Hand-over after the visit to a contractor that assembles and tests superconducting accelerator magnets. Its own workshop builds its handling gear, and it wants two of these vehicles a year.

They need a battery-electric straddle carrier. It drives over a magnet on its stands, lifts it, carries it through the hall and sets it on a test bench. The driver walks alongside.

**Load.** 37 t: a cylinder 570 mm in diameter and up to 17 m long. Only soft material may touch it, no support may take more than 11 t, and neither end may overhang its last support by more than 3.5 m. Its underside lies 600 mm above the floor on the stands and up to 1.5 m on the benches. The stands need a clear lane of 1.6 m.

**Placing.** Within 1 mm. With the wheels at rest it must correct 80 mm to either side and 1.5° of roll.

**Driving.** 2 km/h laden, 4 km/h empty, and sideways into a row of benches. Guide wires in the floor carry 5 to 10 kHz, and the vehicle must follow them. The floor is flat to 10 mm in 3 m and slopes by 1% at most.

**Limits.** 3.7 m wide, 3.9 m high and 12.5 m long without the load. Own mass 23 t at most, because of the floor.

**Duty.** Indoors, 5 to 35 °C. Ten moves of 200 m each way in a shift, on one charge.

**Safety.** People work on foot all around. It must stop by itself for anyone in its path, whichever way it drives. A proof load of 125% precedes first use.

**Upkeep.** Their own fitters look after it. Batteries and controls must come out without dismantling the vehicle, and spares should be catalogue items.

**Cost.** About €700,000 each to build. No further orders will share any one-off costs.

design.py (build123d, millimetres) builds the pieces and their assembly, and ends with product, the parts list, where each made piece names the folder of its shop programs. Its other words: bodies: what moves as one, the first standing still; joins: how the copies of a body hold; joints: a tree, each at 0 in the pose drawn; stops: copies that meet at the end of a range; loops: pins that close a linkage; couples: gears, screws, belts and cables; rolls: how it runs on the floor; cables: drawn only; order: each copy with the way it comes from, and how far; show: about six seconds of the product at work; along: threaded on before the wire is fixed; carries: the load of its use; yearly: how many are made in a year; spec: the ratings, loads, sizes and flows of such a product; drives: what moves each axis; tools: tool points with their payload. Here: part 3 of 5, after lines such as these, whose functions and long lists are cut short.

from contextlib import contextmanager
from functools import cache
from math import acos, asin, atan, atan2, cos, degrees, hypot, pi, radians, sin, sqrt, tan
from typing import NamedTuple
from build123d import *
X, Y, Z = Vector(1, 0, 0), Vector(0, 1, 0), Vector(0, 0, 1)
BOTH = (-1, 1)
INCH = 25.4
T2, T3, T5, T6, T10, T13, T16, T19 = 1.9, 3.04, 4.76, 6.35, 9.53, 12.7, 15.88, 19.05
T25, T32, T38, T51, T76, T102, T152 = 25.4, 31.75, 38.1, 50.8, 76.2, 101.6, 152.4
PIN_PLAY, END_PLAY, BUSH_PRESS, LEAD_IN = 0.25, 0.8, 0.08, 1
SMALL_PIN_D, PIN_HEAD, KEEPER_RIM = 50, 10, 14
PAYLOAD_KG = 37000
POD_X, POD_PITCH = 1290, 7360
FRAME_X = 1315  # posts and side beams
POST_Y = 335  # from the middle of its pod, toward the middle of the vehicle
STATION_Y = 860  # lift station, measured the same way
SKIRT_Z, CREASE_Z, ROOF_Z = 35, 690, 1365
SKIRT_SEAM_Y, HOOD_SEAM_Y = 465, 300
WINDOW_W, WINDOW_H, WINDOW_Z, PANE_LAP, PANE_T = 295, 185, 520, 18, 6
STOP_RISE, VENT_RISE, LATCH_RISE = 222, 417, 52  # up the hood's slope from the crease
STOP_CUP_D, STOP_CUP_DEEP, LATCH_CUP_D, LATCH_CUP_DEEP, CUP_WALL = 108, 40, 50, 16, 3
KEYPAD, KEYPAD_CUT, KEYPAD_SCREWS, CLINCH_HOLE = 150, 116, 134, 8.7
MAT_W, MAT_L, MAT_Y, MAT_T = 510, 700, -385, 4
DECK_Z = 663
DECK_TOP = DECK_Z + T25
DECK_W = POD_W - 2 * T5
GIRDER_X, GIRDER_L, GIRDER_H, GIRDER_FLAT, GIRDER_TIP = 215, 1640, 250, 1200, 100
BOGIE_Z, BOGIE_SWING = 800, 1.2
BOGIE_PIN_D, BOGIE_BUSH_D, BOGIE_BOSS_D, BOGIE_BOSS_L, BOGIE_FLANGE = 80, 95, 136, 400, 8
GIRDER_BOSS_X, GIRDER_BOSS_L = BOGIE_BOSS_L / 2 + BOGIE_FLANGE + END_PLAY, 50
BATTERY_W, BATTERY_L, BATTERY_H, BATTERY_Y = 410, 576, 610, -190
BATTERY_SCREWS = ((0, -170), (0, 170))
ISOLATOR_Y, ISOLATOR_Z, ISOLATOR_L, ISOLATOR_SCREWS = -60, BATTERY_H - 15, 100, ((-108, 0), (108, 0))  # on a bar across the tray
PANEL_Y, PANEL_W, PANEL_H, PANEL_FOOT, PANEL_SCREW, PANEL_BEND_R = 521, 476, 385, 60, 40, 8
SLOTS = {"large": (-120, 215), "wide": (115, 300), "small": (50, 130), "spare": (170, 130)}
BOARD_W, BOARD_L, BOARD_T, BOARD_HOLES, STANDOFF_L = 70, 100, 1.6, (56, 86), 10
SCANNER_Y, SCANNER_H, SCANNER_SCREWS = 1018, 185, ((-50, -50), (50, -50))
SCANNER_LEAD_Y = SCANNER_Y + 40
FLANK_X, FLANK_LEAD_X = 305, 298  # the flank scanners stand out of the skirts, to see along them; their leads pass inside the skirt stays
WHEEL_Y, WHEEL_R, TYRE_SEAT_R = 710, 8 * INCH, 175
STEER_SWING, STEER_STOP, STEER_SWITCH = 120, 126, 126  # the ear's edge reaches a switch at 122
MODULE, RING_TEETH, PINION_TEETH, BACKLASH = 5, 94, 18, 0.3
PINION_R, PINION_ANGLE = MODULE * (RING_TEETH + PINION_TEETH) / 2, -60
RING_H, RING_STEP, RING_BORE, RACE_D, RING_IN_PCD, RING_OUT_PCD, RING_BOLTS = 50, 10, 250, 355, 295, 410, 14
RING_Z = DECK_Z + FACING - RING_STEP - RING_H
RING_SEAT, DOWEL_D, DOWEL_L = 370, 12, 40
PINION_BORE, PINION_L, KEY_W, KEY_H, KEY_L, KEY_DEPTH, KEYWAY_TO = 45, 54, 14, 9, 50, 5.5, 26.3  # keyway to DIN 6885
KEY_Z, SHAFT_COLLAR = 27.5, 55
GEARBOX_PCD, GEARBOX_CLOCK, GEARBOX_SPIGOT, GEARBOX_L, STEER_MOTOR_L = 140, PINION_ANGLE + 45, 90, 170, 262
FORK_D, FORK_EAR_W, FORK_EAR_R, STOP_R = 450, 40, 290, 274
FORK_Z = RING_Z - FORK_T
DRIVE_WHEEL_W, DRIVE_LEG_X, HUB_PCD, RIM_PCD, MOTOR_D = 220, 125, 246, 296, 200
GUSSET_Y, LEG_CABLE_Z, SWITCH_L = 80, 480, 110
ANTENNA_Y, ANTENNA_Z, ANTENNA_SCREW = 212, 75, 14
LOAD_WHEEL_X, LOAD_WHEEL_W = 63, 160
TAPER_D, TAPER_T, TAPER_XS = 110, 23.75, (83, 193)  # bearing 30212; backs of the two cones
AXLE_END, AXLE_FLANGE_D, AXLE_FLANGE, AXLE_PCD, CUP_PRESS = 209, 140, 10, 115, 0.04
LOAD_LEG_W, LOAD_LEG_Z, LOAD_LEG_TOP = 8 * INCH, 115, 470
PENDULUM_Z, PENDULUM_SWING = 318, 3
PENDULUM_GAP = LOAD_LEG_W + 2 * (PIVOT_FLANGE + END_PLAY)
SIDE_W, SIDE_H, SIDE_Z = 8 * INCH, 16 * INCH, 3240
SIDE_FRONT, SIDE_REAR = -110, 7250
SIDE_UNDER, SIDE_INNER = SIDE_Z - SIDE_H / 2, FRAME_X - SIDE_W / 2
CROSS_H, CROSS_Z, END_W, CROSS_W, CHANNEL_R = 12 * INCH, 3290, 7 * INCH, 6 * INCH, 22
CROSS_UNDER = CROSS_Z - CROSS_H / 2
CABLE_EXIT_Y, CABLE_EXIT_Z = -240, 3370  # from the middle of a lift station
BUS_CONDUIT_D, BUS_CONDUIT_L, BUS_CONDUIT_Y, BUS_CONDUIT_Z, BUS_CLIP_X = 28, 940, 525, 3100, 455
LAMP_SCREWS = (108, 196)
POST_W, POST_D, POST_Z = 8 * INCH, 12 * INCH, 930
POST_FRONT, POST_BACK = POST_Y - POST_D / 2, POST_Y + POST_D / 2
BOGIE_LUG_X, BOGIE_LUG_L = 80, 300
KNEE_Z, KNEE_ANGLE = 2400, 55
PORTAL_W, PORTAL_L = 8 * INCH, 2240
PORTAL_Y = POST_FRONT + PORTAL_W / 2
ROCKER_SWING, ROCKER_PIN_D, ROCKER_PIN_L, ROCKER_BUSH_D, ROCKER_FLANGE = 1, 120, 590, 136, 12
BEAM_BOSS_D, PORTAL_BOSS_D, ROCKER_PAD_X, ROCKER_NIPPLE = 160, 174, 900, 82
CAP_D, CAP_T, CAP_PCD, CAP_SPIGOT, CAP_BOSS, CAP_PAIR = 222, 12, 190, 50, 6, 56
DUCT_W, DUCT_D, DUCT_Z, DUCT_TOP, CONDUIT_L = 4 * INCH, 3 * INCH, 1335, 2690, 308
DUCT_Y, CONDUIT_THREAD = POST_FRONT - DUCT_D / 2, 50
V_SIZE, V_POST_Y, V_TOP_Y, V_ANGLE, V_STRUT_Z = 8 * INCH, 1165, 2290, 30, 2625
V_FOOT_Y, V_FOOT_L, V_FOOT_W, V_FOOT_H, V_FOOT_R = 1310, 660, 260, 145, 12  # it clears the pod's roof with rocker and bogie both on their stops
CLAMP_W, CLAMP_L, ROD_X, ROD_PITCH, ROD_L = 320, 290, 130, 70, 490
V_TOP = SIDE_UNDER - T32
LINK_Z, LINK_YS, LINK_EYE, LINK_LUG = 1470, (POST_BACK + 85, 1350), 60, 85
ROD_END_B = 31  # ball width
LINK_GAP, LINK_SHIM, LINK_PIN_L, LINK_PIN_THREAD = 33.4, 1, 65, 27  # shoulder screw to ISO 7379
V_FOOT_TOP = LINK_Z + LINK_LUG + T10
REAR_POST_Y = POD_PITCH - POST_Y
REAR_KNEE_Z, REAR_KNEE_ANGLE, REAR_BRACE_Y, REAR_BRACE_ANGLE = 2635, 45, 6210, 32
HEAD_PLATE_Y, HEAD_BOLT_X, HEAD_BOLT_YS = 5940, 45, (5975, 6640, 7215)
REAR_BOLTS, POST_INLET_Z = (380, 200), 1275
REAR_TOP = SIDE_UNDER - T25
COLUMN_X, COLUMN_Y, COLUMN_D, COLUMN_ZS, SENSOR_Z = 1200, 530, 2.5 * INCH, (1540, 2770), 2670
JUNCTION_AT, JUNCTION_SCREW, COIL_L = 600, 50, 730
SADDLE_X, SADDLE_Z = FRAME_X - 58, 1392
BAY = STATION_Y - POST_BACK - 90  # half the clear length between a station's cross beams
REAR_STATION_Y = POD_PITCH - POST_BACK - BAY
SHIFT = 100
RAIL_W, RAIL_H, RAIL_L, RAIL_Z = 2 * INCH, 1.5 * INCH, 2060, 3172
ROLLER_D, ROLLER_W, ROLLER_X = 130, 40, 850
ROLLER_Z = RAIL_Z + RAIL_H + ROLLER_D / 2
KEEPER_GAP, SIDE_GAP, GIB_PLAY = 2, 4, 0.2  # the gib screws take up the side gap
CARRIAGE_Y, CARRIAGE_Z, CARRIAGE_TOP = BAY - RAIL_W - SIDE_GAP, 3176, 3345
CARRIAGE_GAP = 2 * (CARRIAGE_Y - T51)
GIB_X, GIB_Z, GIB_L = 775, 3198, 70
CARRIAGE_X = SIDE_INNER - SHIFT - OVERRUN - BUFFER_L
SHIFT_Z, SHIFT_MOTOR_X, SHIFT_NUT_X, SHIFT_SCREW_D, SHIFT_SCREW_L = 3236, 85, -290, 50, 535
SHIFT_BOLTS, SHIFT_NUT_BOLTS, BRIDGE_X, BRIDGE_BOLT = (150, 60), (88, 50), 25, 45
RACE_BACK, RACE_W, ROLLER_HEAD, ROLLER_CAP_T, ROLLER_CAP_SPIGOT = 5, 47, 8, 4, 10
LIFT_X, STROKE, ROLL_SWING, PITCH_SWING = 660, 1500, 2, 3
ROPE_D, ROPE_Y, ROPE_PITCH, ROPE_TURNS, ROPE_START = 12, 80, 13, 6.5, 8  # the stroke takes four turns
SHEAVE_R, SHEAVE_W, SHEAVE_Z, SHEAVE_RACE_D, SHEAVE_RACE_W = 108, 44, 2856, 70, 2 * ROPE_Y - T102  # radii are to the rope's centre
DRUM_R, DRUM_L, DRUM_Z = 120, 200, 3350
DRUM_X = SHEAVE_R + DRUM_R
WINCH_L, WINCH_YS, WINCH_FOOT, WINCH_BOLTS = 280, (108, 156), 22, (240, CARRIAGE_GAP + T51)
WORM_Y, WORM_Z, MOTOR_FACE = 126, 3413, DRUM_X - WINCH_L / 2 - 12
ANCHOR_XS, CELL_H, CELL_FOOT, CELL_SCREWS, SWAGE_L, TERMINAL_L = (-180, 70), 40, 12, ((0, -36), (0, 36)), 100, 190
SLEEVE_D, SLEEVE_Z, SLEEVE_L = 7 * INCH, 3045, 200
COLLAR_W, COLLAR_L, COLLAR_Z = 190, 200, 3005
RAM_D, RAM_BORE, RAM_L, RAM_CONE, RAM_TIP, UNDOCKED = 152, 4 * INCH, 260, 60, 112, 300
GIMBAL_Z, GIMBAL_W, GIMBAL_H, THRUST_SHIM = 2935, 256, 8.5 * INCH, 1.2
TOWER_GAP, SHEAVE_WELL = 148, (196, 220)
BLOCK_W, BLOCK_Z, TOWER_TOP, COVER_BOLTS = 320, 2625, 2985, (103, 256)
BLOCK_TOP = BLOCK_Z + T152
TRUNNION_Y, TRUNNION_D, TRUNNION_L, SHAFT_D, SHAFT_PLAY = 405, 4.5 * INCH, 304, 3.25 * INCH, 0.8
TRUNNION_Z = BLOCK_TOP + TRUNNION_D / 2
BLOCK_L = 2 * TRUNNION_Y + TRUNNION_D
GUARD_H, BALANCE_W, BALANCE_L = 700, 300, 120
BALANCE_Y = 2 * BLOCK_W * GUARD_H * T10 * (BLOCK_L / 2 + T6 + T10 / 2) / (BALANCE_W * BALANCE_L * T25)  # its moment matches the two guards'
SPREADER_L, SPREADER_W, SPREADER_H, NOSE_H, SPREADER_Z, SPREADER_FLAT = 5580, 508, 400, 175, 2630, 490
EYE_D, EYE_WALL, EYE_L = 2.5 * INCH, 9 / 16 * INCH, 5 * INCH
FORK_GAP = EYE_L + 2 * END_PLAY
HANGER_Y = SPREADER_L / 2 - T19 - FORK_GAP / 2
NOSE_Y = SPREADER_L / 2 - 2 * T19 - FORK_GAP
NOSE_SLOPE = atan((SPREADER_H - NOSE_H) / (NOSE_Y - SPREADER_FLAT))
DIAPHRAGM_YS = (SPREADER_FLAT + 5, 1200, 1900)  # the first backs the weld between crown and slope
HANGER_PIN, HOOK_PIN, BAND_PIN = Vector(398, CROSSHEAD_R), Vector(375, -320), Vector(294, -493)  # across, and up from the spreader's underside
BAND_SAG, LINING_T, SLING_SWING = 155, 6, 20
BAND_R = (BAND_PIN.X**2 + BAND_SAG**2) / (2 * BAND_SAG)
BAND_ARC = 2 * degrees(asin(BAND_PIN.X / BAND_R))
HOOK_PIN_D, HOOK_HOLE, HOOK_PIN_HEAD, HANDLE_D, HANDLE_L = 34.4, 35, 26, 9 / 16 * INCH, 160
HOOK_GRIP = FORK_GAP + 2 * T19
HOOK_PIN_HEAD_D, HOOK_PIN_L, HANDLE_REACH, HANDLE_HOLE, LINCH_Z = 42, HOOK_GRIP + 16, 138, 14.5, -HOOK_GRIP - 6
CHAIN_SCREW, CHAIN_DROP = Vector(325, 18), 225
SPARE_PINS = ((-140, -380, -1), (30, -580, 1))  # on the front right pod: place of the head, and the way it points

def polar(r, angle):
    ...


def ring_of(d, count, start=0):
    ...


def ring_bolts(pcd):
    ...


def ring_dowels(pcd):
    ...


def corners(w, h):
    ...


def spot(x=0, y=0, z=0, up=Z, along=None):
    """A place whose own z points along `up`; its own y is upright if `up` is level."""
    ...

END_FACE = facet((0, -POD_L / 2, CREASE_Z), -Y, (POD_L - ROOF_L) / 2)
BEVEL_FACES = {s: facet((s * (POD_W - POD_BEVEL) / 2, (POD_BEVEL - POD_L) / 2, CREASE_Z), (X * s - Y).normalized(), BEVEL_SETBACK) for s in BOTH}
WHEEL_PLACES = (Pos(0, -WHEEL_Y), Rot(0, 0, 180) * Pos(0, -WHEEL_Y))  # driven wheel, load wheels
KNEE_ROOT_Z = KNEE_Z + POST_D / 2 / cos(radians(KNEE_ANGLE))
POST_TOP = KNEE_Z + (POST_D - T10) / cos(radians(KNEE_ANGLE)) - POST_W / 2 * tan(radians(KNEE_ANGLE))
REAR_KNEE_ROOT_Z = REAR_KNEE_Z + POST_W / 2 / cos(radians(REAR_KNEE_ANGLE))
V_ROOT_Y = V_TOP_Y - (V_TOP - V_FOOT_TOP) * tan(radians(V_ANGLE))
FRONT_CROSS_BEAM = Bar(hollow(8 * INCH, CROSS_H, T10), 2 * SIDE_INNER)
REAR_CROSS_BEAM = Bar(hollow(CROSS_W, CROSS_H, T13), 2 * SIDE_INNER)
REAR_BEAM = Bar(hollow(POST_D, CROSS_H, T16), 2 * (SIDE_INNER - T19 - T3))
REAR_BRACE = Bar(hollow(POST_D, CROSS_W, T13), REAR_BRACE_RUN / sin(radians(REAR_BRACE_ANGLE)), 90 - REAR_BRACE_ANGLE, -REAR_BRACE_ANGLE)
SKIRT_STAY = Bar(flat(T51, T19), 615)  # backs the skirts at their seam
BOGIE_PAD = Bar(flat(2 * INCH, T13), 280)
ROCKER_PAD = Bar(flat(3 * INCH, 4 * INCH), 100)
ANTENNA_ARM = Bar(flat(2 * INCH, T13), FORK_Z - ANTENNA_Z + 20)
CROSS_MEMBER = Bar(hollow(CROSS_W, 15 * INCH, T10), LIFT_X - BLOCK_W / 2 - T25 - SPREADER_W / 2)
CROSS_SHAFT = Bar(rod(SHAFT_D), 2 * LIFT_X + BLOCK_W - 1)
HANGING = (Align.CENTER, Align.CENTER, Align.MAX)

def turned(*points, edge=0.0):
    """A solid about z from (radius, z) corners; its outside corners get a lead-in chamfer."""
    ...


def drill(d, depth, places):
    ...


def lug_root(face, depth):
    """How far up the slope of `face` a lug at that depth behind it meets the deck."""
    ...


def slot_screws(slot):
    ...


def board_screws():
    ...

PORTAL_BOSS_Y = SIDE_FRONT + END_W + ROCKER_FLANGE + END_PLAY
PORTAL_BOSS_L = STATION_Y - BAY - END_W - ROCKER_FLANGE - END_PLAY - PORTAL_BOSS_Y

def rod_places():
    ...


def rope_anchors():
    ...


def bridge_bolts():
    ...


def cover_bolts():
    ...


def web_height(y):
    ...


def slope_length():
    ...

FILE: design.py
# ---- Standard fasteners
SOCKET = {4: (7, 3), 6: (10, 5), 8: (13, 6), 10: (16, 8), 12: (18, 10), 16: (24, 14)}  # ISO 4762: head, key
BUTTON = {4: (7.6, 2.2, 2.5), 6: (10.5, 3.3, 4), 8: (14, 4.4, 5), 10: (17.5, 5.5, 6)}  # ISO 7380: head, height, key
HEXAGON = {12: (18, 7.5), 16: (24, 10), 24: (36, 15)}  # ISO 4017: across flats, height


def hexagon(across, z0, z1, mode=Mode.ADD):
    with BuildSketch(Plane.XY.offset(z0)) as plan:
        RegularPolygon(across / 2, 6, major_radius=False)
    extrude(plan.sketch, amount=z1 - z0, mode=mode)


def make_cap_screw(d, length):
    head, key = SOCKET[d]
    with BuildPart() as screw:
        add(turned((0, d), (head / 2, d), (head / 2, 0), (d / 2, 0), (d / 2, -length), (0, -length)))
        hexagon(key, 0.45 * d, d, Mode.SUBTRACT)
    return screw.part


def make_button_screw(d, length):
    head, high, key = BUTTON[d]
    with BuildPart() as screw:
        add(turned((0, high), (0.62 * key, high), (0.45 * head, 0.4 * high), (head / 2, 0), (d / 2, 0), (d / 2, -length), (0, -length)))
        hexagon(key, 0.35 * high, high, Mode.SUBTRACT)
    return screw.part


def make_bolt(d, length):
    across, high = HEXAGON[d]
    with BuildPart() as bolt:
        Cylinder(d / 2, length, align=HANGING)
        hexagon(across, 0, high)
    return bolt.part


def make_nut(d, across, high):
    with BuildPart() as nut:
        hexagon(across, 0, high)
        drill(d, high, [(0, 0, high)])
    return nut.part


def make_clinch_nut():
    return turned((3, 4), (5.5, 4), (5.5, 0), (CLINCH_HOLE / 2, 0), (CLINCH_HOLE / 2, -0.9), (3, -0.9))


def make_set_screw(d, length):
    with BuildPart() as screw:
        Cylinder(d / 2, length, align=HANGING)
        hexagon(d / 2, -d / 2, 0, Mode.SUBTRACT)
    return screw.part


def make_tie_rod():
    return turned((0, 0), (12, 0), (12, -ROD_L), (0, -ROD_L))


# ---- Assembly: every copy with its place, its body, its joins and its way in
places, bodies, joins, order = {}, {"frame": []}, [], []
joints, stops, loops, couples, drives, tools, cables, wheels, carries = [], [], [], [], [], [], [], [], []
benches = [order]


def listed(v):
    return [round(c, 6) + 0 for c in v]


class Fitter:
    """Fits copies to one body; places and directions are given in `frame`."""

    def __init__(self, body, frame=Location()):
        self.body, self.frame = body, frame

    def at(self, place=Location(), body=None):
        return Fitter(body or self.body, self.frame * place)

    def point(self, *p):
        return listed((self.frame * Pos(*p)).position)

    def way(self, v):
        return listed(Vector(self.point(*v)) - self.frame.position)

    def add(self, name, place=Location(), **joined):
        places.setdefault(name, []).append(self.frame * place)
        copy = f"{name}-{len(places[name])}"
        bodies.setdefault(self.body, []).append(copy)
        for how, others in joined.items():
            joins.extend([copy, other, how] for other in ([others] if isinstance(others, str) else others))
        return copy

    def step(self, copies, way=Z, travel=100):
        move = {"path": [self.way(v) for v in way]} if isinstance(way, list) else {"from": self.way(way), "travel": travel}
        benches[-1].append({"put": copies, **move} if benches[-1] else {"put": copies})
        return copies

    def put(self, name, place=Location(), way=Z, travel=100, **joined):
        return self.step([self.add(name, place, **joined)], way, travel)[0]

    def screws(self, name, points, z=0):
        return self.step([self.add(name, Pos(x, y, z)) for x, y in points], Z, int(name.rpartition("x")[2]) + 5)

    @contextmanager
    def group(self, name, way=Z, travel=100):
        benches.append([])
        yield
        steps = benches.pop()
        order.append({"group": name, "steps": steps})
        self.step(["@" + name], way, travel)

    def joint(self, name, kind, on, axis, span=None, **more):
        joints.append({"name": name, "type": kind, "on": on.body, "moves": self.body, "at": self.point(0, 0, 0), "axis": self.way(axis), **({"range": span} if span else {}), **more})
        return name


FLIP = Rot(180, 0, 0)
HALF_TURN = Rot(0, 0, 180)
MIDDLE = [(0, 0)]
SIDES = {1: "left", -1: "right"}
ENDS = {"front": Location(), "rear": Pos(0, POD_PITCH) * HALF_TURN}
# Each pod's own frame has its outer end at -y; the number says on which side of it the outside lies.
PODS = {f"{end} {SIDES[s if end == 'front' else -s]}": (frame * Pos(s * POD_X, 0), s) for end, frame in ENDS.items() for s in BOTH}


def fit_drive_wheel(name, fork):
    hub = fork.at(spot(0, 0, WHEEL_R, X))
    wheel, rotor = hub.at(body=f"{name} wheel"), hub.at(body=f"{name} rotor")
    case, stator, drum, spindle = hub.add("Hub gear case"), hub.add("Traction stator"), wheel.add("Hub drum"), rotor.add("Traction rotor")
    hub.step([case, stator, drum, spindle, hub.add("Traction brake"), hub.add("Traction encoder")], -Z, 260)
    hub.screws("Cap screw M16x60", ring_of(HUB_PCD, 6), DRIVE_LEG_X + T38)
    tyre_copy = wheel.step([wheel.add("Drive tyre"), wheel.add("Drive rim")], -Z, 260)[0]
    wheel.at(FLIP).screws("Cap screw M12x40", ring_of(RIM_PCD, 6), 30)
    antenna = fork.at(spot(0, -ANTENNA_Y - T13, ANTENNA_Z, -Y))
    antenna.put("Guide antenna")
    antenna.screws("Cap screw M6x16", [(s * ANTENNA_SCREW, 0) for s in BOTH], 6)
    travel = wheel.joint(f"{name} travel", "hinge", fork, Z)
    couples.append({"follows": rotor.joint(f"{name} motor", "hinge", fork, Z), "drive": travel, "ratio": -56, "between": [spindle, drum], "unit": True})
    drives.append({"joint": travel, "by": [stator, spindle], "rated": 650, "peak": 1900, "speed": 315, "brake": True})
    wheels.append([travel, tyre_copy])


def fit_load_wheels(name, fork, buffers):
    rocker = fork.at(body=f"{name} axle")
    with rocker.group(rocker.body, -Z, 220):
        leg = rocker.put("Load leg", Pos(0, 0, LOAD_LEG_Z))
        for e in BOTH:
            rocker.put("Pivot bush", spot(0, e * LOAD_LEG_W / 2, PENDULUM_Z, Y * e), Y * e, press=leg)
        rocker.put("Load axle", spot(0, 0, WHEEL_R, X), X, 280, press=leg)
        rocker.at(spot(0, 0, WHEEL_R, X)).screws("Bolt M12x25", ring_of(AXLE_PCD, 4, 45), T76 / 2 + AXLE_FLANGE)
    pin = fork.at(spot(0, PENDULUM_GAP / 2 + T51, PENDULUM_Z, Y, Z))
    pin.put("Pendulum pin", travel=330)
    pin.screws("Button screw M8x20", [(SMALL_PIN_D / 2 + KEEPER_RIM, 0)], PIN_HEAD)
    swing = rocker.at(Pos(0, 0, PENDULUM_Z)).joint(f"{name} pendulum", "hinge", fork, Y, [-PENDULUM_SWING, PENDULUM_SWING], holds_by="load")  # only an uneven floor moves it
    stops.extend({"joint": swing, "at": s * PENDULUM_SWING, "between": [leg, bar]} for s, bar in zip(BOTH, buffers))
    for s in BOTH:
        axle = rocker.at(spot(0, 0, WHEEL_R, X * s))
        wheel = axle.at(body=f"{name} wheel {'ab'[s > 0]}")
        seats = (Pos(0, 0, TAPER_XS[0] + TAPER_T) * FLIP, Pos(0, 0, TAPER_XS[1] - TAPER_T))
        with wheel.group(wheel.body, Z, 200):
            centre, tyre_copy = wheel.step([wheel.add("Load wheel"), wheel.add("Load tyre")])
            for seat in seats:
                wheel.at(seat).step([wheel.add("Bearing cup", seat, press=centre), axle.add("Bearing cone", seat)], Z, 60)
            wheel.put("Wheel seal", Pos(0, 0, LOAD_WHEEL_X), -Z, 30, press=centre)
        axle.put("Axle nut", Pos(0, 0, TAPER_XS[1]), Z, 40)
        wheel.put("Hub cap", Pos(0, 0, LOAD_WHEEL_X + LOAD_WHEEL_W), Z, 30, press=centre)
        wheels.append([wheel.joint(f"{name} spin {'ab'[s > 0]}", "hinge", rocker, Z), tyre_copy])


def fit_wheel_station(name, seat, deck, driven):
    fork = seat.at(body=f"{name} fork")
    ring = fork.add("Slewing gear ring", Pos(0, 0, RING_Z))
    seat.step([seat.add("Slewing inner ring", Pos(0, 0, RING_Z)), ring], -Z)
    seat.step([seat.add("Ring dowel", Pos(x, y, DECK_TOP - DOWEL_L), press=deck) for x, y in ring_dowels(RING_IN_PCD)])
    seat.screws("Cap screw M16x60", ring_bolts(RING_IN_PCD), DECK_TOP)
    mount = seat.at(Pos(*polar(PINION_R, PINION_ANGLE), DECK_TOP))
    shaft = mount.at(Pos(0, 0, RING_Z - DECK_TOP) * Rot(0, 0, PINION_ANGLE + 180), f"{name} pinion")
    motor, output = mount.add("Steering motor", Pos(0, 0, GEARBOX_L)), shaft.add("Steering shaft")
    with mount.group(f"{name} steering drive", Z, 120):
        mount.step([mount.add("Steering gearbox"), motor, output])
        shaft.put("Pinion key", spot(PINION_BORE / 2 - KEY_DEPTH, 0, KEY_Z, X), X, 20)
    mount.screws("Cap screw M10x35", ring_of(GEARBOX_PCD, 4, GEARBOX_CLOCK), 14)
    pinion = shaft.put("Pinion", way=-Z)
    shaft.at(FLIP).put("Pinion washer")
    shaft.at(FLIP).screws("Cap screw M10x20", MIDDLE, T6)
    with fork.group(f"{name} fork weldment", -Z, 40):
        top = fork.put("Fork plate", Pos(0, 0, FORK_Z))
        if driven:
            leg = fork.put("Drive leg", spot(DRIVE_LEG_X, 0, WHEEL_R, X), -Z, weld=top)
            for y in (-GUSSET_Y, GUSSET_Y + T19):
                fork.put("Fork gusset", spot(DRIVE_LEG_X, y, FORK_Z, -Y), -X, weld=[top, leg])
            fork.put("Antenna arm", Pos(0, -ANTENNA_Y - T13 / 2, FORK_Z - ANTENNA_ARM.length), -Z, 40, weld=top)
            fork.put("Fork grommet", Pos(0, 0, RING_Z))
            fork.put("Leg grommet", spot(DRIVE_LEG_X + T38, 0, LEG_CABLE_Z, X), X)
        else:
            cheeks = fork.step([fork.add("Fork cheek", spot(0, e * PENDULUM_GAP / 2, PENDULUM_Z, Y * e), weld=top) for e in BOTH], -Z)
            reach = T76 / 2 * cos(radians(PENDULUM_SWING)) + (LOAD_LEG_TOP - PENDULUM_Z) * sin(radians(PENDULUM_SWING))
            buffers = [fork.put("Pendulum stop", spot(s * (reach + INCH / 2), -PENDULUM_GAP / 2, LOAD_LEG_TOP - 5, Y), X * s, weld=cheeks) for s in BOTH]
    fork.step([fork.add("Ring dowel", Pos(x, y, FORK_Z), press=top) for x, y in ring_dowels(RING_OUT_PCD)], -Z)
    fork.at(FLIP).screws("Cap screw M16x60", ring_bolts(RING_OUT_PCD), -FORK_Z)
    steer = fork.joint(f"{name} steer", "hinge", seat, Z, [-STEER_SWING, STEER_SWING])  # the controller's range; switches and stops lie beyond it
    couples.append({"follows": shaft.joint(f"{name} steering gear", "hinge", seat, Z), "drive": steer, "ratio": -RING_TEETH / PINION_TEETH, "between": [pinion, ring]})
    drives.append({"joint": steer, "by": [motor, output], "rated": 3050, "peak": 4500, "speed": 15, "brake": True})
    fit_drive_wheel(name, fork) if driven else fit_load_wheels(name, fork, buffers)


def panel_place(e):
    return spot(0, e * PANEL_Y, DECK_TOP + GIRDER_H, Y * e)


def panel_units(name):
    extra = {"front right": "Vehicle computer", "rear right": "Radio receiver"}.get(name, "Shift controller")
    return {-1: ("Traction controller", "Steering controller", "Main contactor"), 1: ("Lift controller", "Safety node", "Converter", extra)}


def fit_electrics(name, pod):
    battery = pod.at(Pos(0, BATTERY_Y, DECK_TOP))
    battery.step([battery.add("Battery tray"), battery.add("Battery cells")], Z, 500)
    battery.at(FLIP).screws("Cap screw M12x40", BATTERY_SCREWS, T25)
    isolator = battery.at(Pos(0, ISOLATOR_Y, ISOLATOR_Z))
    isolator.put("Battery isolator")
    isolator.screws("Cap screw M6x12", ISOLATOR_SCREWS, 6)
    for e, units in panel_units(name).items():
        panel = pod.at(panel_place(e))
        with pod.group(f"{name} {units[0].lower()} panel", Z, 400):
            panel.put("Control panel")
            for slot, unit in zip(SLOTS, units):
                panel.put(unit, Pos(*SLOTS[slot], T6))
                panel.screws("Cap screw M6x12", slot_screws(slot), T6 + 6)
            if e < 0:
                panel.step([panel.add("Board spacer", Pos(x, y, T6)) for x, y in board_screws()])
                panel.put("Guide board", Pos(*SLOTS["spare"], T6 + STANDOFF_L))
                panel.screws("Cap screw M4x16", board_screws(), T6 + STANDOFF_L + BOARD_T)
        pod.screws("Button screw M8x20", [(s * (GIRDER_X + T19 / 2), e * (PANEL_Y + PANEL_SCREW)) for s in BOTH], DECK_TOP + GIRDER_H + T6)

def fit_chassis(name, pod):
    with pod.group(f"{name} chassis"):
        deck = pod.put("Deck", Pos(0, 0, DECK_Z))
        pads = pod.step([pod.add("Bogie pad", spot(-BOGIE_PAD.length / 2, POST_Y + e * (BOGIE_LUG_L / 2 - 10), DECK_TOP + T13 / 2, X), weld=deck) for e in BOTH])
        pod.step([pod.add("Skirt stay", Pos(x, y, DECK_Z - SKIRT_STAY.length), weld=deck) for x, y in corners(DECK_W - T51 - 1, 2 * SKIRT_SEAM_Y)], -Z)
        for s, x in ((1, GIRDER_X), (-1, -GIRDER_X - T19)):
            girder = pod.put("Girder", spot(x, 0, DECK_TOP, X), weld=deck)
            pod.put("Girder boss", spot(s * GIRDER_BOSS_X, POST_Y, BOGIE_Z, X * s, Z), X * s, weld=girder)
            pod.put("Scanner plate", spot(s * (FLANK_X - T10), 0, WINDOW_Z, X * s), -Z, weld=deck)
        for end in (pod, pod.at(HALF_TURN)):
            end.put("Scanner plate", spot(0, T10 - SCANNER_Y, WINDOW_Z, -Y), -Z, weld=deck)
            for piece, face, depth in (("Door lug", END_FACE, T3), *[("Latch lug", f, LATCH_CUP_DEEP) for f in BEVEL_FACES.values()]):
                end.put(piece, face.location * spot(0, lug_root(face, depth), -depth - T13 / 2, Y, Z), weld=deck)
            end.step([end.add("Steering stop", WHEEL_PLACES[0] * Rot(0, 0, s * STEER_STOP) * Pos(-s * (FORK_EAR_W + T38) / 2, STOP_R, FORK_Z), weld=deck) for s in BOTH], -Z)
        for end in (pod, pod.at(HALF_TURN)):
            scanner = end.at(spot(0, -SCANNER_Y, WINDOW_Z, -Y))
            end.put("Deck grommet", Pos(0, -SCANNER_LEAD_Y, DECK_TOP), Z, 40)
            scanner.put("Scanner")
            scanner.at(Rot(0, 180, 0)).screws("Button screw M8x20", SCANNER_SCREWS, T10)
            for piece, z in (("Limit switch", RING_Z + 4), ("Switch nut", DECK_TOP)):
                end.step([end.add(piece, WHEEL_PLACES[0] * Pos(*polar(STOP_R, 90 + s * STEER_SWITCH), z)) for s in BOTH])
        for s in BOTH:
            flank = pod.at(spot(s * FLANK_X, 0, WINDOW_Z, X * s))
            flank.put("Scanner")
            flank.at(Rot(0, 180, 0)).screws("Button screw M8x20", SCANNER_SCREWS, T10)
        fit_wheel_station(f"{name} drive", pod.at(WHEEL_PLACES[0]), deck, True)
        fit_wheel_station(f"{name} load", pod.at(WHEEL_PLACES[1]), deck, False)
        fit_electrics(name, pod)
    return pads


def weld_post_foot(leg, post, s):
    """`leg` lies on the post's axis; returns the boss, which is centred in the pod, and the first lug."""
    foot = leg.put("Post foot", Pos(0, 0, POST_Z - T25), -Z, weld=post)
    lugs = leg.step([leg.add("Bogie lug", spot(e * BOGIE_LUG_X - T38 / 2, 0, BOGIE_Z, X), weld=foot) for e in BOTH], -Z)
    return leg.put("Bogie boss", spot(s * (POD_X - FRAME_X) - BOGIE_BOSS_L / 2, 0, BOGIE_Z, X), X * s, 450, weld=lugs), lugs[0]


def fit_bogie_bushes(leg, boss_copy, s):
    for e in BOTH:
        leg.put("Bogie bush", spot(s * (POD_X - FRAME_X) + e * BOGIE_BOSS_L / 2, 0, BOGIE_Z, X * e), X * e, press=boss_copy)
    leg.put("Grease nipple", spot(s * (POD_X - FRAME_X), BOGIE_BOSS_D / 2, BOGIE_Z, Y), Y)


def weld_column_brackets(end, post, s):
    for z in (COLUMN_ZS[0] - T19, COLUMN_ZS[1]):
        end.put("Column bracket", spot(s * COLUMN_X, COLUMN_Y, z + T19 * (s < 0), Z * s, X * s), Y, 60, weld=post)


def fit_column(end, s, post, coiled=False):
    end.put("Cable saddle", spot(s * SADDLE_X, POST_BACK, SADDLE_Z, Y), Y, glue=post)
    column = end.at(spot(s * COLUMN_X, COLUMN_Y, 0, Z, X * s))
    with column.group(f"sensor column {len(places.get('Sensor column', [])) + 1}", -X):
        column.put("Sensor column", Pos(0, 0, COLUMN_ZS[0]))
        lead = [column.add("Coiled lead", Pos(-58, 0, SENSOR_Z - 80))] if coiled else []
        column.step([column.add("Sensor head", Pos(0, 0, SENSOR_Z)), *lead], Z, 200)
        column.at(spot(COLUMN_D / 2 + 20, 0, SENSOR_Z, X)).screws("Set screw M12x20", MIDDLE)
    column.screws("Bolt M16x40", MIDDLE, COLUMN_ZS[1] + T19)
    column.at(FLIP).screws("Bolt M16x40", MIDDLE, T19 - COLUMN_ZS[0])


def weld_link_lugs(fitter, y, root, to):
    fitter.step([fitter.add("Link lug", spot(x, y, LINK_Z, X, root), weld=to) for x in (LINK_GAP / 2, -LINK_GAP / 2 - T16)], -root, 200)


def fit_front_portal(portal):
    soles = {}
    with portal.group("front portal", Z, 700):
        halves = [portal.put("Portal half", spot(0, POST_FRONT, CROSS_Z, Y))]
        portal.step([portal.add("Portal doubler", Pos(0, PORTAL_Y, z), weld=halves) for z in (CROSS_UNDER + T10, CROSS_UNDER + CROSS_H - T10 - T25)], Y)
        halves.append(portal.put("Portal half", spot(0, POST_FRONT + PORTAL_W, CROSS_Z, -Y), Y, weld=halves))
        hub = portal.put("Portal boss", spot(0, PORTAL_BOSS_Y, CROSS_Z, Y, Z), -Y, 350, weld=halves)
        bosses = {}
        for s in BOTH:
            leg = portal.at(Pos(s * FRAME_X, POST_Y))
            portal.put("Portal cap", spot(s * PORTAL_L / 2, PORTAL_Y, CROSS_Z, X * s), X * s, weld=halves)
            rise = Vector(-s * cos(radians(KNEE_ANGLE)), 0, sin(radians(KNEE_ANGLE)))
            top_face = Vector(s * rise.Z, 0, abs(rise.X))
            knee = portal.put("Front knee", spot(s * SIDE_INNER, PORTAL_Y, KNEE_ROOT_Z, rise, top_face), -Z, weld=halves)
            w, h = ROCKER_PAD.section["w"], ROCKER_PAD.section["h"]
            drop = (CROSS_H / 2 + (ROCKER_PAD_X + w / 2) * sin(radians(ROCKER_SWING))) / cos(radians(ROCKER_SWING))
            pad = portal.put("Rocker pad", spot(s * ROCKER_PAD_X, POST_FRONT + PORTAL_W, CROSS_Z - drop - h / 2, Y), Y, weld=knee)
            stops.append({"joint": "rocker", "at": -s * ROCKER_SWING, "between": [pad, "End beam half-2"]})
            post = leg.put("Front post", spot(0, 0, POST_Z, Z, X * s), X * s, weld=knee)
            leg.put("Post cap", spot(0, 0, POST_TOP, top_face, rise) * Pos(7, 0), top_face, weld=post)
            bosses[s], soles[s] = weld_post_foot(leg, post, s)
            duct = portal.put("Cable duct", Pos(s * FRAME_X, DUCT_Y, DUCT_Z), -Y, weld=post)
            portal.put("Duct cap", Pos(s * FRAME_X, DUCT_Y, DUCT_TOP), -Y, weld=duct)
            weld_link_lugs(portal.at(Pos(s * FRAME_X, 0)), LINK_YS[0], -Y, post)
        weld_column_brackets(portal, post, 1)
        for s in BOTH:
            fit_bogie_bushes(portal.at(Pos(s * FRAME_X, POST_Y)), bosses[s], s)
            portal.put("Rocker bush", spot(0, PORTAL_BOSS_Y + PORTAL_BOSS_L * (s > 0), CROSS_Z, Y * s), Y * s, press=hub)
            portal.put("Conduit", Pos(s * FRAME_X, DUCT_Y, DUCT_TOP + T10), Z, 30)
        portal.put("Grease nipple", Pos(0, PORTAL_BOSS_Y + ROCKER_NIPPLE, CROSS_Z + PORTAL_BOSS_D / 2))
        fit_column(portal, 1, post, coiled=True)
    return soles


def weld_rails(frame, beam, y, toward):
    for rail, z in (("Track rail", RAIL_Z), ("Keeper rail", ROLLER_Z + ROLLER_D / 2 + KEEPER_GAP)):
        frame.put(rail, spot(-RAIL_L / 2, y + toward * RAIL_W / 2, z + RAIL_H / 2, X), Y * toward, weld=beam)


def brace_place(s):
    down = Vector(0, sin(radians(REAR_BRACE_ANGLE)), -cos(radians(REAR_BRACE_ANGLE)))
    return spot(*(Vector(s * FRAME_X, REAR_BRACE_Y, REAR_TOP) + down * REAR_BRACE.length), -down, X.cross(down))


def fit_rear_portal(frame):
    soles, bosses, posts, rear = {}, {}, {}, frame.at(ENDS["rear"])
    with frame.group("rear portal", Z, 700):
        beam = frame.put("Rear beam", spot(-REAR_BEAM.length / 2, REAR_POST_Y, CROSS_Z, X))
        weld_rails(frame, beam, REAR_STATION_Y + BAY, -1)
        for s in BOTH:
            leg = frame.at(Pos(s * FRAME_X, REAR_POST_Y))
            frame.put("Rear flange", spot(s * REAR_BEAM.length / 2, REAR_POST_Y, CROSS_Z, X * s), X * s, weld=beam)
            rise = Vector(-s * cos(radians(REAR_KNEE_ANGLE)), 0, sin(radians(REAR_KNEE_ANGLE)))
            knee = frame.put("Rear knee", spot(s * SIDE_INNER, REAR_POST_Y, REAR_KNEE_ROOT_Z, rise, Vector(s * rise.Z, 0, abs(rise.X))), -Z, weld=beam)
            post = posts[s] = leg.put("Rear post", Pos(0, 0, POST_Z), X * s, weld=knee)
            weld_column_brackets(rear, post, -s)
            brace = frame.put("Rear brace", brace_place(s), -Y, weld=post)
            frame.put("Head plate", Pos(s * FRAME_X, (HEAD_PLATE_Y + SIDE_REAR - 2) / 2, REAR_TOP), X * s, 300, weld=[post, brace])
            bosses[s], soles[-s] = weld_post_foot(leg, post, s)
        for s in BOTH:
            fit_bogie_bushes(frame.at(Pos(s * FRAME_X, REAR_POST_Y)), bosses[s], s)
            frame.put("Cable grommet", spot(s * FRAME_X, REAR_POST_Y + POST_D / 2, POST_INLET_Z, Y), Y, 40)
            fit_column(rear, s, posts[-s])
            box = frame.at(brace_place(s) * spot(-POST_D / 2, 0, JUNCTION_AT, -X))
            box.put("Junction box")
            box.screws("Cap screw M6x16", [(0, e * JUNCTION_SCREW) for e in BOTH], 6)
    return soles


def pin_bogie(name, pod, s, on, sole, pads):
    pin = pod.at(spot(s * (GIRDER_BOSS_X + GIRDER_BOSS_L), POST_Y, BOGIE_Z, X * s, Z))
    pin.put("Bogie pin", travel=540)
    pin.screws("Button screw M8x20", [(BOGIE_PIN_D / 2 + KEEPER_RIM, 0)], PIN_HEAD)
    swing = pod.at(Pos(0, POST_Y, BOGIE_Z)).joint(f"{name} bogie", "hinge", on, X, [-BOGIE_SWING, BOGIE_SWING], holds_by="load")  # only an uneven floor moves it
    stops.extend({"joint": swing, "at": e * BOGIE_SWING, "between": [pad, sole]} for e, pad in zip(BOTH, pads))


def lamp_places():
    return [spot(s * FRAME_X, y, SIDE_Z, Y * e) for y, e in ((SIDE_FRONT, -1), (SIDE_REAR, 1)) for s in BOTH]


def fit_top_frame(frame):
    with frame.group("top frame", Z, 450):
        fronts = [frame.put("Side beam front right", spot(-FRAME_X, SIDE_FRONT, SIDE_Z, Y))]
        rears = [frame.put("Side beam rear right", spot(-FRAME_X, V_TOP_Y, SIDE_Z, Y), Y, weld=fronts)]
        ties = []
        for y, face in ((SIDE_FRONT, "End beam face"), (STATION_Y - BAY - END_W, "End beam half")):
            halves = [frame.put(face, spot(0, y, CROSS_Z, Y), X, weld=fronts)]
            if y == SIDE_FRONT:
                frame.put("Cap ring", spot(0, y + T10, CROSS_Z, Y), Y, weld=halves)
            halves.append(frame.put("End beam half", spot(0, y + END_W, CROSS_Z, -Y), Y, weld=halves + fronts))
            frame.put("Beam boss", spot(0, y, CROSS_Z, Y), Y, 200, weld=halves)
            ties += halves
        weld_rails(frame, ties[-1], STATION_Y - BAY, 1)
        for beam, bar, y, e, side in (("Front cross beam", FRONT_CROSS_BEAM, STATION_Y + BAY, 1, fronts), ("Rear cross beam", REAR_CROSS_BEAM, REAR_STATION_Y - BAY, -1, rears)):
            ties.append(frame.put(beam, spot(-SIDE_INNER, y + e * bar.section["w"] / 2, CROSS_Z, X), X, weld=side))
            weld_rails(frame, ties[-1], y, -e)
        fronts.append(frame.put("Side beam front left", spot(FRAME_X, SIDE_FRONT, SIDE_Z, Y), X, weld=ties[:-1]))
        rears.append(frame.put("Side beam rear left", spot(FRAME_X, V_TOP_Y, SIDE_Z, Y), X, weld=[ties[-1], fronts[1]]))
        for place, beam in zip(lamp_places(), fronts + rears):
            frame.at(place).put("Beam cap", weld=beam)
        for s in BOTH:
            frame.step([frame.add("Cable grommet", spot(s * SIDE_INNER, y + CABLE_EXIT_Y, CABLE_EXIT_Z, X * -s)) for y in (STATION_Y, REAR_STATION_Y)], X * -s, 40)
            frame.step([frame.add("Cable grommet", spot(s * FRAME_X, y, SIDE_UNDER, -Z)) for y in (DUCT_Y, REAR_POST_Y)], -Z, 40)
            turns = (DUCT_Y, STATION_Y + CABLE_EXIT_Y, REAR_STATION_Y + CABLE_EXIT_Y, REAR_POST_Y)
            frame.step([frame.add("Hand hole plug", Pos(s * FRAME_X, y, SIDE_UNDER + SIDE_H)) for y in turns], Z, 40)
        with frame.group("bus conduit", -Z):
            conduit = frame.put("Bus conduit", spot(-BUS_CONDUIT_L / 2, BUS_CONDUIT_Y, BUS_CONDUIT_Z, X))
            for s in BOTH:
                frame.put("Conduit clip", spot(s * BUS_CLIP_X, BUS_CONDUIT_Y, CROSS_UNDER, -Z), X * s, clamp=conduit, glue=halves[1])
    for s in BOTH:
        frame.at(Pos(s * FRAME_X, 0, REAR_TOP) * Rot(0, 180, 0)).screws("Bolt M16x45", [(e * HEAD_BOLT_X, y) for e in BOTH for y in HEAD_BOLT_YS])
        frame.put("Flange shim", spot(s * SIDE_INNER, REAR_POST_Y, CROSS_Z, X * -s), Z, CROSS_H)
        frame.at(spot(s * REAR_BEAM.length / 2, REAR_POST_Y, CROSS_Z, X * -s)).screws("Bolt M16x40", corners(*REAR_BOLTS))
    cap = frame.at(spot(0, SIDE_FRONT, CROSS_Z, -Y))
    with cap.group("rocker pin with cap", Z, 700):
        cap.put("Rocker pin", Pos(0, 0, -CAP_SPIGOT))
        cap.put("Rocker cap")
        cap.screws("Bolt M12x90", [(s * CAP_PAIR / 2, 0) for s in BOTH], CAP_T + CAP_BOSS)
    cap.screws("Bolt M12x35", ring_of(CAP_PCD, 4), CAP_T)
    cap.screws("Set screw M10x12", ring_of(CAP_PCD, 4, 45), CAP_T)
    for k, place in enumerate(lamp_places()):
        lamp = frame.at(place * Pos(0, 0, T10))
        with lamp.group(f"lamp {k + 1}"):
            lamp.put("Lamp plate")
            lamp.put("Amber lamp", Pos(0, 0, T3))
            lamp.at(FLIP).put("Lamp nut")
        lamp.screws("Button screw M6x12", corners(*LAMP_SCREWS), T3)


def fit_v_frame(frame, portal, s):
    side, name = frame.at(Pos(s * FRAME_X, 0)), SIDES[s]
    with side.group(f"{name} V frame", X * s, 400):
        foot = side.put("V foot", spot(0, V_FOOT_Y, V_FOOT_TOP, -Z, Y))
        weld_link_lugs(side, LINK_YS[1], Z, foot)
        post = side.put("V post", Pos(0, V_POST_Y, V_FOOT_TOP), weld=foot)
        strut = side.put("V strut", spot(0, V_POST_Y + V_SIZE / 2, V_STRUT_Z, Y, Z), Y, weld=post)
        rise = Vector(0, sin(radians(V_ANGLE)), cos(radians(V_ANGLE)))
        diagonal = side.put("V diagonal", spot(0, V_ROOT_Y, V_FOOT_TOP, rise, X.cross(rise)), Y, 300, weld=[foot, strut])
        for y, member in ((V_POST_Y, post), (V_TOP_Y, diagonal)):
            side.put("Lower clamp", Pos(0, y, V_TOP), weld=member)
    for y in (V_POST_Y, V_TOP_Y):
        clamp = side.at(Pos(0, y, SIDE_UNDER + SIDE_H))
        clamp.put("Upper clamp")
        clamp.step([clamp.add("Tie rod", Pos(u, v, T25 - 1)) for u, v in rod_places()], Z, ROD_L + 10)
        for e in BOTH:
            clamp.step([clamp.add("Nut M24", Pos(u, v, -SIDE_H - T32) * FLIP) for u, v in rod_places() if u * e > 0], [Z * -40, X * (400 * e), Z * -600])
    link = side.at(Pos(0, 0, LINK_Z), f"{name} link")
    pivots = [side.at(spot(0, y, LINK_Z, X * s), body) for y, body in zip(LINK_YS, (portal.body, frame.body))]
    with link.group(link.body, [Z * -110, X * (s * 300)]):
        link.put("Link bar", spot(0, LINK_YS[0] + LINK_EYE, 0, Y))
        for y, e, pivot in zip(LINK_YS, (1, -1), pivots):
            link.put("Lock nut M24", spot(0, y + e * LINK_EYE, 0, Y * -e), Y * -e)
            link.step([link.add("Rod end", spot(0, y, 0, Y * -e, Z)), pivot.add("Rod end ball", Rot(90, 0, 0))], Y * -e, 60)
    for pivot in pivots:
        pivot.step([pivot.add("Link shim", spot(z=e * ROD_END_B / 2, up=Z * e)) for e in BOTH], -Y, 60)
        pivot.put("Link pin", Pos(0, 0, LINK_GAP / 2 + T16))
        pivot.at(FLIP).put("Nut M20", Pos(0, 0, LINK_GAP / 2 + T16), Z, V_FOOT_W / 2)
    link.at(Pos(0, LINK_YS[1])).joint(f"{name} link eye", "ball", frame, Y, [-4, 4])
    loops.append({"between": [link.body, portal.body], "type": "ball", "at": link.point(0, LINK_YS[0], 0), "axis": [1, 0, 0]})


def hoist_place(s):
    return spot(s * LIFT_X, 0, 0, Z, X * s)


def fit_carriage(name, bay):
    carriage = bay.at(body=f"{name} carriage")
    axles = [spot(s * ROLLER_X, e * (CARRIAGE_Y + RACE_BACK), ROLLER_Z, Y * e) for s in BOTH for e in BOTH]
    for k, axle in enumerate(axles):
        roller = carriage.at(axle, f"{name} roller {k + 1}")
        out = X * ((RAIL_L + ROLLER_D) / 2 + 5 - ROLLER_X) * (1 if axle.position.X > 0 else -1)
        with bay.group(roller.body, [out, Y * -axle.position.Y, Z * 300]):
            race = bay.step([roller.add("Track roller"), carriage.add("Roller race", axle)])[1]
            carriage.at(axle).put("Roller cap", Pos(0, 0, RACE_W - RACE_BACK), press=race)
    with carriage.group(f"{name} carriage weldment", Z, 500):
        sides = [carriage.put("Carriage side", spot(0, CARRIAGE_Y, CARRIAGE_Z, -Y))]
        ties = [carriage.put("Nut plate", spot(SHIFT_NUT_X, 0, SHIFT_Z, -X), -Y, weld=sides)]
        for s in BOTH:
            ties.append(carriage.put("Carriage end", spot(s * (CARRIAGE_X - T19), 0, SIDE_Z, X * s), -Y, weld=sides))
        sides.append(carriage.put("Carriage side", spot(0, -CARRIAGE_Y, CARRIAGE_Z, Y), -Y, weld=ties))
        for s in BOTH:
            hoist = carriage.at(hoist_place(s))
            hoist.put("Lift sleeve", Pos(0, 0, SLEEVE_Z), -Z, SLEEVE_L, weld=hoist.put("Anchor plate", Pos(0, 0, CARRIAGE_Z - T38), -Z, weld=sides))
        for s in BOTH:
            carriage.put("Buffer", spot(s * CARRIAGE_X, 0, SIDE_Z, X * s), X * s, 30)
    for axle in axles:
        pin = carriage.at(axle * Pos(0, 0, -RACE_BACK - T51) * FLIP)
        pin.put("Roller pin", travel=105)
        pin.screws("Bolt M12x110", MIDDLE, ROLLER_HEAD)
    for e in BOTH:
        gibs = carriage.at(spot(0, e * CARRIAGE_GAP / 2, GIB_Z, Y * -e))
        for piece, z in (("Gib screw", GIB_L - T51 - SIDE_GAP + GIB_PLAY), ("Lock nut M20", 0)):
            gibs.step([gibs.add(piece, Pos(s * GIB_X, 0, z)) for s in BOTH], Z, GIB_L)
    shift = carriage.at(Pos(0, 0, ROLLER_Z)).joint(f"{name} shift", "slide", bay, X, [-SHIFT, SHIFT])
    for k, axle in enumerate(axles):
        carriage.at(axle, f"{name} roller {k + 1}").joint(f"{name} roller spin {k + 1}", "hinge", carriage, Z)  # the rail turns it
    with bay.group(f"{name} bridge", -Z, 200):
        bridge = bay.put("Bridge", Pos(BRIDGE_X, 0, RAIL_Z - T32))
        bay.put("Bridge upright", spot(SHIFT_MOTOR_X - T32, 0, SHIFT_Z, X), weld=bridge)
    bay.at(Pos(BRIDGE_X, 0, RAIL_Z) * FLIP).screws("Cap screw M16x60", bridge_bolts(), T32)
    nut, motor = carriage.at(spot(SHIFT_NUT_X, 0, SHIFT_Z, X)), bay.at(spot(SHIFT_MOTOR_X, 0, SHIFT_Z, X))
    screw = motor.at(body=f"{name} shift screw")
    unit = bay.step([motor.add("Shift motor"), screw.add("Shift screw"), nut.add("Shift nut")], [X * 60, Z * 320])
    nut.screws("Cap screw M10x35", corners(*SHIFT_NUT_BOLTS), 14)
    motor.screws("Cap screw M12x40", corners(*SHIFT_BOLTS), 20)
    couples.append({"follows": screw.joint(f"{name} shift screw turn", "hinge", bay, Z), "drive": shift, "ratio": -360 / 8, "between": unit[1:], "unit": True})
    drives.append({"joint": shift, "by": unit[:2], "rated": 20000, "peak": 35000, "speed": 8, "brake": True})
    return carriage


def reeve(axis, drum, hanging, e):
    """One rope: from its load cell down round the sheave, up to the drum and round it to its clamp. Returns the dead end."""
    def on_wheel(fitter, x, y, z, r, angle, sense):
        (u, v), (du, dv) = polar(r, angle), polar(1, angle + 90 * sense)
        return [fitter.body, axis.point(x + u, e * y, z + v), axis.way(Vector(du, 0, dv))]

    dead_end = [axis.body, axis.point(-SHEAVE_R, e * ROPE_Y, SLEEVE_Z + SWAGE_L - 10), [0, 0, -1]]
    bight = [on_wheel(hanging, 0, ROPE_Y, SHEAVE_Z, SHEAVE_R, 180 + 45 * k, 1) for k in range(5)]
    last = round(4 * ROPE_TURNS)
    turns = [on_wheel(drum if k == last else axis, DRUM_X, ROPE_START + ROPE_PITCH * (last - k) / 4, DRUM_Z, DRUM_R, 180 - 90 * k, -1) for k in range(last + 1)]
    cables.append({"d": ROPE_D, "finish": "steel", "through": [dead_end, *bight, *turns]})  # compacted wire rope, grade 2160; a hoist's two are of opposite lays
    return dead_end[1]


def fit_hoist(name, carriage, s, lift):
    """The right gimbal (s = -1) has shims under its bushes and locates the spreader sideways; the left one floats."""
    axis = carriage.at(hoist_place(s))
    gimbal, sheaves = axis.at(body=f"{name} gimbal"), [axis.at(body=f"{name} sheave {which}") for which in "ab"]
    for x, y in rope_anchors():
        cell = axis.at(Pos(x, y, CARRIAGE_Z))
        cell.put("Load cell")
        cell.screws("Cap screw M8x25", CELL_SCREWS, CELL_FOOT)
        cell.put("Rope terminal", Pos(0, 0, SLEEVE_Z - CARRIAGE_Z), -Z)
        cell.put("Lock nut M20", Pos(0, 0, CELL_H))
    winch = axis.at(Pos(DRUM_X, 0, DRUM_Z))
    drum = winch.at(spot(up=-Y), f"{name} drum")
    motor, barrel = axis.add("Lift motor", spot(MOTOR_FACE, WORM_Y, WORM_Z, -X)), drum.add("Winch drum")
    winch.step([winch.add("Winch case"), motor, barrel], Z, 300)
    winch.screws("Cap screw M16x45", corners(*WINCH_BOLTS), CARRIAGE_TOP + WINCH_FOOT - DRUM_Z)
    with gimbal.group(gimbal.body, -Z, UNDOCKED):
        core = gimbal.put("Gimbal block", spot(-GIMBAL_W / 2, 0, COLLAR_Z - GIMBAL_H / 2, X))
        gimbal.put("Ram", Pos(0, 0, COLLAR_Z + T25), weld=gimbal.put("Ram collar", Pos(0, 0, COLLAR_Z), weld=core))
        for e, sheave in zip(BOTH, sheaves):
            mouth, place = gimbal.at(spot(e * GIMBAL_W / 2, 0, GIMBAL_Z, X * e)), spot(0, e * ROPE_Y, SHEAVE_Z, Y)
            if s < 0:
                mouth.put("Thrust shim")
            mouth.put("Pivot bush", Pos(0, 0, THRUST_SHIM * (s < 0)), press=core)
            gimbal.step([sheave.add("Sheave", place), gimbal.add("Sheave race", place)], Y * e)
        head, tail = [gimbal.at(spot(0, e * (T102 / 2 + SHEAVE_RACE_W), SHEAVE_Z, Y * e)) for e in BOTH]
        head.put("Sheave axle", travel=230)
        tail.put("Sheave washer")
        tail.screws("Bolt M16x40", MIDDLE, T10)
    dead_ends = [reeve(axis, drum, sheaves[0], e) for e in BOTH]
    sheaves[0].joint(lift, "cord", carriage, -Z, [0, STROKE], at=dead_ends[0], after={f"{name.split()[0]} roll": 0})
    sheaves[1].at(Pos(0, ROPE_Y, SHEAVE_Z)).joint(f"{sheaves[1].body} spin", "hinge", gimbal, Y)
    couples.append({"follows": drum.joint(f"{drum.body} turn", "hinge", carriage, Z), "drive": lift, "ratio": 2 * degrees(1 / DRUM_R), "cable": True})
    return sheaves[0], gimbal, core, [motor, barrel]


def put_hook_pin(pin, way=Z, **joined):
    with pin.group(f"hook pin {len(places.get('Hook pin', [])) + 1}", way, 200):
        copy = pin.put("Hook pin", **joined)
        pin.put("Pin handle", spot(-HANDLE_REACH, 0, HOOK_PIN_HEAD / 2, X), -X, 60, weld=copy)
    return copy


def fit_hook_pin(fitter, centre):
    """`fitter` has the hooks' plane as its xy and z toward the pins' heads."""
    pin = fitter.at(spot(centre.X, centre.Y, HOOK_GRIP / 2, Z, Y))
    pin.put("Linch pin", spot(HOOK_PIN_D / 2, 0, LINCH_Z, X), X, 50, clamp=put_hook_pin(pin))  # its ring snaps over the pin's end


def lay_spare_pins(lid):
    """Each lies on its head, its tip and the end of its handle."""
    tilt = atan((HOOK_PIN_HEAD_D - HOOK_PIN_D) / 2 / HOOK_PIN_L)
    height = HOOK_PIN_HEAD_D / 2 * cos(tilt) - LEAD_IN * sin(tilt)
    droop = asin((height + HOOK_PIN_HEAD / 2 * sin(tilt)) / hypot(HANDLE_REACH, HANDLE_D / 2)) - atan(HANDLE_D / 2 / HANDLE_REACH)
    for x, y, e in SPARE_PINS:
        lying = spot(x, y, ROOF_Z + T3 + MAT_T + height, X * (e * cos(tilt)) + Z * sin(tilt), Y) * Rot(0, 0, e * degrees(droop))
        put_hook_pin(lid.at(lying), Y * e, rests="Roof mat-1")


def fit_sling(name, sling):
    """Two hangers, two hooks and the band between them. All six pins are free to turn; the upper two go with the spreader"""
    band, low_pins = sling.at(body=f"{name} band"), {}

    def hang(link, on, centre):
        # The range is the closed sling's; with a band pin drawn to pass the band under a load, the links swing further
        link.at(Pos(centre)).joint(f"{link.body} swing", "hinge", on, Z, [-SLING_SWING, SLING_SWING], holds_by="load")

    for s in BOTH:
        top, middle, low = [Vector(s * p.X, p.Y) for p in (HANGER_PIN, HOOK_PIN, BAND_PIN)]
        hanger, pin, hook, low_pins[s] = [sling.at(body=f"{name} {part} {'ab'[s > 0]}") for part in ("hanger", "hook pin", "hook", "band pin")]
        up = (top - middle).normalized()
        with hanger.group(hanger.body, -Y, 150):
            strap = hanger.put("Hanger strap", spot(*(middle + up * (EYE_D / 2)), up, up.cross(Z)))
            eyes = [hanger.put("Eye", Pos(p.X, p.Y, -EYE_L / 2), up * e, weld=strap) for p, e in ((top, 1), (middle, -1))]
            for e in BOTH:
                hanger.put("Hanger rib", spot(top.X, top.Y, -e * T10 / 2, Z * e, up.cross(Z) * e), up.cross(Z) * e, weld=[strap, eyes[0]])
        fit_hook_pin(sling, top)
        anchor = sling.at(Pos(s * CHAIN_SCREW.X, CHAIN_SCREW.Y, HOOK_GRIP / 2))
        anchor.put("Pin chain" if s > 0 else "Pin chain mirrored", way=-Y)
        anchor.screws("Button screw M6x12", MIDDLE, 3)
        plates = hook.at(spot(*(middle + low) / 2, Z, (middle - low).cross(Z) * s))
        with hook.group(hook.body, X * s, 150):
            spacer = plates.put("Hook spacer", spot(100, 0, 0, X), weld=plates.put("Hook plate", Pos(0, 0, -HOOK_GRIP / 2)))
            plates.put("Hook plate", Pos(0, 0, FORK_GAP / 2), weld=spacer)
        fit_hook_pin(pin, middle)
        for link, on, centre in ((hanger, sling, top), (pin, hanger, middle), (hook, pin, middle), (low_pins[s], hook, low)):
            hang(link, on, centre)
    centre = spot(0, BAND_PIN.Y - BAND_SAG + BAND_R, 0, Y)
    thimbles = [band.add("Band thimble", Pos(s * BAND_PIN.X, BAND_PIN.Y, -EYE_L / 2)) for s in BOTH]
    pads = [band.add("Eye pad", Pos(s * BAND_PIN.X, BAND_PIN.Y) * Rot(0, 0, s * BAND_ARC / 2)) for s in BOTH]
    webbing = band.step([band.add("Band", centre), band.add("Band lining", centre), *thimbles, *pads], -Y, 150)[0]
    for s in BOTH:
        fit_hook_pin(low_pins[s], Vector(s * BAND_PIN.X, BAND_PIN.Y))
    hang(band, low_pins[1], BAND_PIN)
    loops.append({"between": [band.body, low_pins[-1].body], "at": band.point(-BAND_PIN.X, BAND_PIN.Y, 0), "axis": band.way(Z)})
    carries.append({"on": [webbing], "newtons": round(PAYLOAD_KG * 9.81 / 4)})


def weld_spreader(beam, slings, guarded):
    halves, bottoms, webs = (beam, beam.at(HALF_TURN)), [], {}
    floor, crown_z = SPREADER_Z + T16, SPREADER_Z + SPREADER_H - T16
    for half in halves:
        bottoms.append(half.put("Spreader bottom", Pos(0, NOSE_Y / 2, SPREADER_Z), Y, weld=bottoms))
        walls = [half.put(f"{which} diaphragm", spot(0, y, floor + web_height(y) / 2, -Y), weld=bottoms[-1]) for which, y in zip(("Root", "Middle", "Nose"), DIAPHRAGM_YS)]
        for s, x in ((1, SPREADER_W / 2 - T13), (-1, -SPREADER_W / 2)):
            butt = [webs[beam, -s]] if half is not beam else []
            webs[half, s] = half.put("Spreader web", spot(x, 0, floor, X), X * s, weld=[bottoms[-1], *walls, *butt])
    if guarded:
        beam.put("Balance plate", Pos(0, BALANCE_Y, floor), weld=bottoms[0])
    crown = beam.put("Spreader crown", Pos(0, 0, crown_z), weld=list(webs.values()))
    for half, bottom, sling in zip(halves, bottoms, slings):
        sides = [webs[half, s] for s in BOTH]
        slope = half.put("Spreader slope", Pos(0, SPREADER_FLAT, crown_z) * Rot(-degrees(NOSE_SLOPE), 0, 0) * Pos(0, slope_length() / 2), weld=[crown, *sides])
        out = round(Vector(sling.way(Z)).dot(Vector(half.way(Y))))
        near, far = [Pos(0, 0, z) for z in (-HOOK_GRIP / 2, FORK_GAP / 2)[::out]]
        inner = sling.put("Crosshead", near, Z * out, weld=[bottom, slope, *sides])
        spacers = half.step([half.add("Crosshead spacer", Pos(0, HANGER_Y, SPREADER_Z + z), weld=inner) for z in (0, NOSE_H - T16)], Y)
        sling.put("Crosshead", far, Z * out, weld=spacers)
        half.put("Centre pointer", spot(0, SPREADER_L / 2 + 15, SPREADER_Z - T13 / 2, -Y), -Z, weld=spacers[0])
        for s in BOTH:
            arm = half.at(spot(s * SPREADER_W / 2, TRUNNION_Y, SPREADER_Z + CROSS_MEMBER.section["h"] / 2, X * s))
            arm.put("Cross member end", Pos(0, 0, CROSS_MEMBER.length), weld=arm.put("Cross member", weld=webs[half, s]))


def fit_block(name, beam, s, guarded):
    seat = beam.at(Pos(s * LIFT_X, 0))
    with seat.group(f"{name} {SIDES[s]} block", X * s):
        slab = seat.put("Lift block", Pos(0, 0, BLOCK_Z))
        walls = seat.step([seat.add("Tower wall", spot(0, e * TOWER_GAP, (BLOCK_TOP + TOWER_TOP) / 2, Y * e), weld=slab) for e in BOTH])
        reach = T102 / 2 * cos(radians(PITCH_SWING)) + (GIMBAL_Z - COLLAR_Z + GIMBAL_H) * sin(radians(PITCH_SWING))
        buffers = seat.step([seat.add("Pitch stop", Pos(x, y, BLOCK_TOP), weld=slab) for x, y in corners(BLOCK_W - 2 * T25 - T19, 2 * reach + INCH)])
        for e in BOTH:
            seat.put("Tower cheek", spot(e * (BLOCK_W / 2 - T25), 0, BLOCK_TOP, X * e), X * e, weld=[slab, *walls])
        for e, wall in zip(BOTH, walls):
            seat.put("Trunnion sleeve", spot(s * BLOCK_W / 2, e * TRUNNION_Y, TRUNNION_Z, X * -s), weld=slab)
            strap = seat.put("Sleeve strap", spot(0, e * (BLOCK_L / 2 + T6), BLOCK_TOP + TRUNNION_D + T6, -Z, X * e), Y * e, 350, weld=[slab, wall])
            if guarded and e < 0:
                seat.put("Block guard", spot(0, -BLOCK_L / 2 - T6, BLOCK_Z + GUARD_H / 2, -Y), -Y, weld=strap)
        under = seat.at(Pos(0, 0, BLOCK_Z) * FLIP)
        under.put("Block cover")
        under.screws("Cap screw M16x30", cover_bolts(), T5)
    return buffers

def fit_station(name, bay, tilt):
    carriage = fit_carriage(name, bay)
    lifts = {s: f"{name} lift" + " left" * (s > 0) for s in BOTH}
    sheaves, gimbals, cores, winches = {}, {}, {}, {}
    for s in BOTH:
        sheaves[s], gimbals[s], cores[s], winches[s] = fit_hoist(f"{name} {SIDES[s]}", carriage, s, lifts[s])
    beam = bay.at(Pos(0, 0, GIMBAL_Z) * Rot(tilt, 0, 0) * Pos(0, 0, -GIMBAL_Z), f"{name} spreader")
    pivots, axles = [{s: bay.at(Pos(s * LIFT_X, 0, z), gimbals[s].body) for s in BOTH} for z in (GIMBAL_Z, SHEAVE_Z)]
    roll = axles[-1].joint(f"{name} roll", "hinge", sheaves[-1], Y, [-ROLL_SWING, ROLL_SWING], after={lifts[-1]: UNDOCKED})
    pitch = pivots[-1].at(body=beam.body).joint(f"{name} pitch", "hinge", pivots[-1], X, [-PITCH_SWING - tilt, PITCH_SWING - tilt], holds_by="load")
    pivots[1].joint(f"{name} float", "turn-slide", beam, X)
    loops.append({"between": [gimbals[1].body, sheaves[1].body], "at": axles[1].point(0, 0, 0), "axis": [0, 1, 0]})
    heads = -Y if name == "front" else Y  # the pins draw out away from the other spreader
    slings = [beam.at(spot(0, e * HANGER_Y, SPREADER_Z, heads)) for e in (1, -1)]
    with beam.group(beam.body, -Z, 450):
        weld_spreader(beam, slings, name == "rear")
        buffers = {s: fit_block(name, beam, s, name == "rear") for s in BOTH}
        beam.step([beam.add("Cross shaft", spot(-CROSS_SHAFT.length / 2, e * TRUNNION_Y, TRUNNION_Z, X)) for e in BOTH], X, 1700)
        for s in BOTH:
            end = beam.at(spot(s * (LIFT_X + BLOCK_W / 2), 0, TRUNNION_Z, X * s))
            end.step([end.add("Shaft washer", Pos(e * TRUNNION_Y, 0)) for e in BOTH])
            end.screws("Bolt M16x40", [(e * TRUNNION_Y, 0) for e in BOTH], T13)
        for which, sling in zip(("aft", "fore"), slings):
            fit_sling(f"{name} {which}", sling)
    for s in BOTH:
        pin = beam.at(spot(s * (LIFT_X + BLOCK_W / 2), 0, GIMBAL_Z, X * s))
        pin.put("Pitch pin", travel=BLOCK_W + 5)
        pin.screws("Button screw M8x20", [(SMALL_PIN_D / 2 + KEEPER_RIM, 0)], PIN_HEAD)
    # Both hoists, of 112.5 kN each, lift together and roll against each other; one is named for each axis
    drives.append({"joint": lifts[-1], "by": winches[-1], "rated": 225000, "peak": 300000, "speed": 15, "brake": True})
    drives.append({"joint": roll, "by": winches[1], "with": lifts[-1], "rated": 148000, "peak": 198000, "speed": 0.6, "brake": True})
    stops.extend({"joint": pitch, "at": -e * PITCH_SWING - tilt, "between": [bar, cores[-1]]} for e, bar in zip(BOTH, buffers[-1]))
    tools.append({"on": f"Spreader crown-{len(places['Spreader crown'])}", "at": beam.point(0, 0, SPREADER_Z - 360), "payload_kg": PAYLOAD_KG / 2})


def fit_stop_button(face):
    floor = face.at(Pos(0, STOP_RISE, CUP_WALL - STOP_CUP_DEEP))
    floor.put("Stop legend")
    floor.put("Stop button", Pos(0, 0, 1))
    floor.put("Stop contacts", Pos(0, 0, -CUP_WALL), -Z, 30)
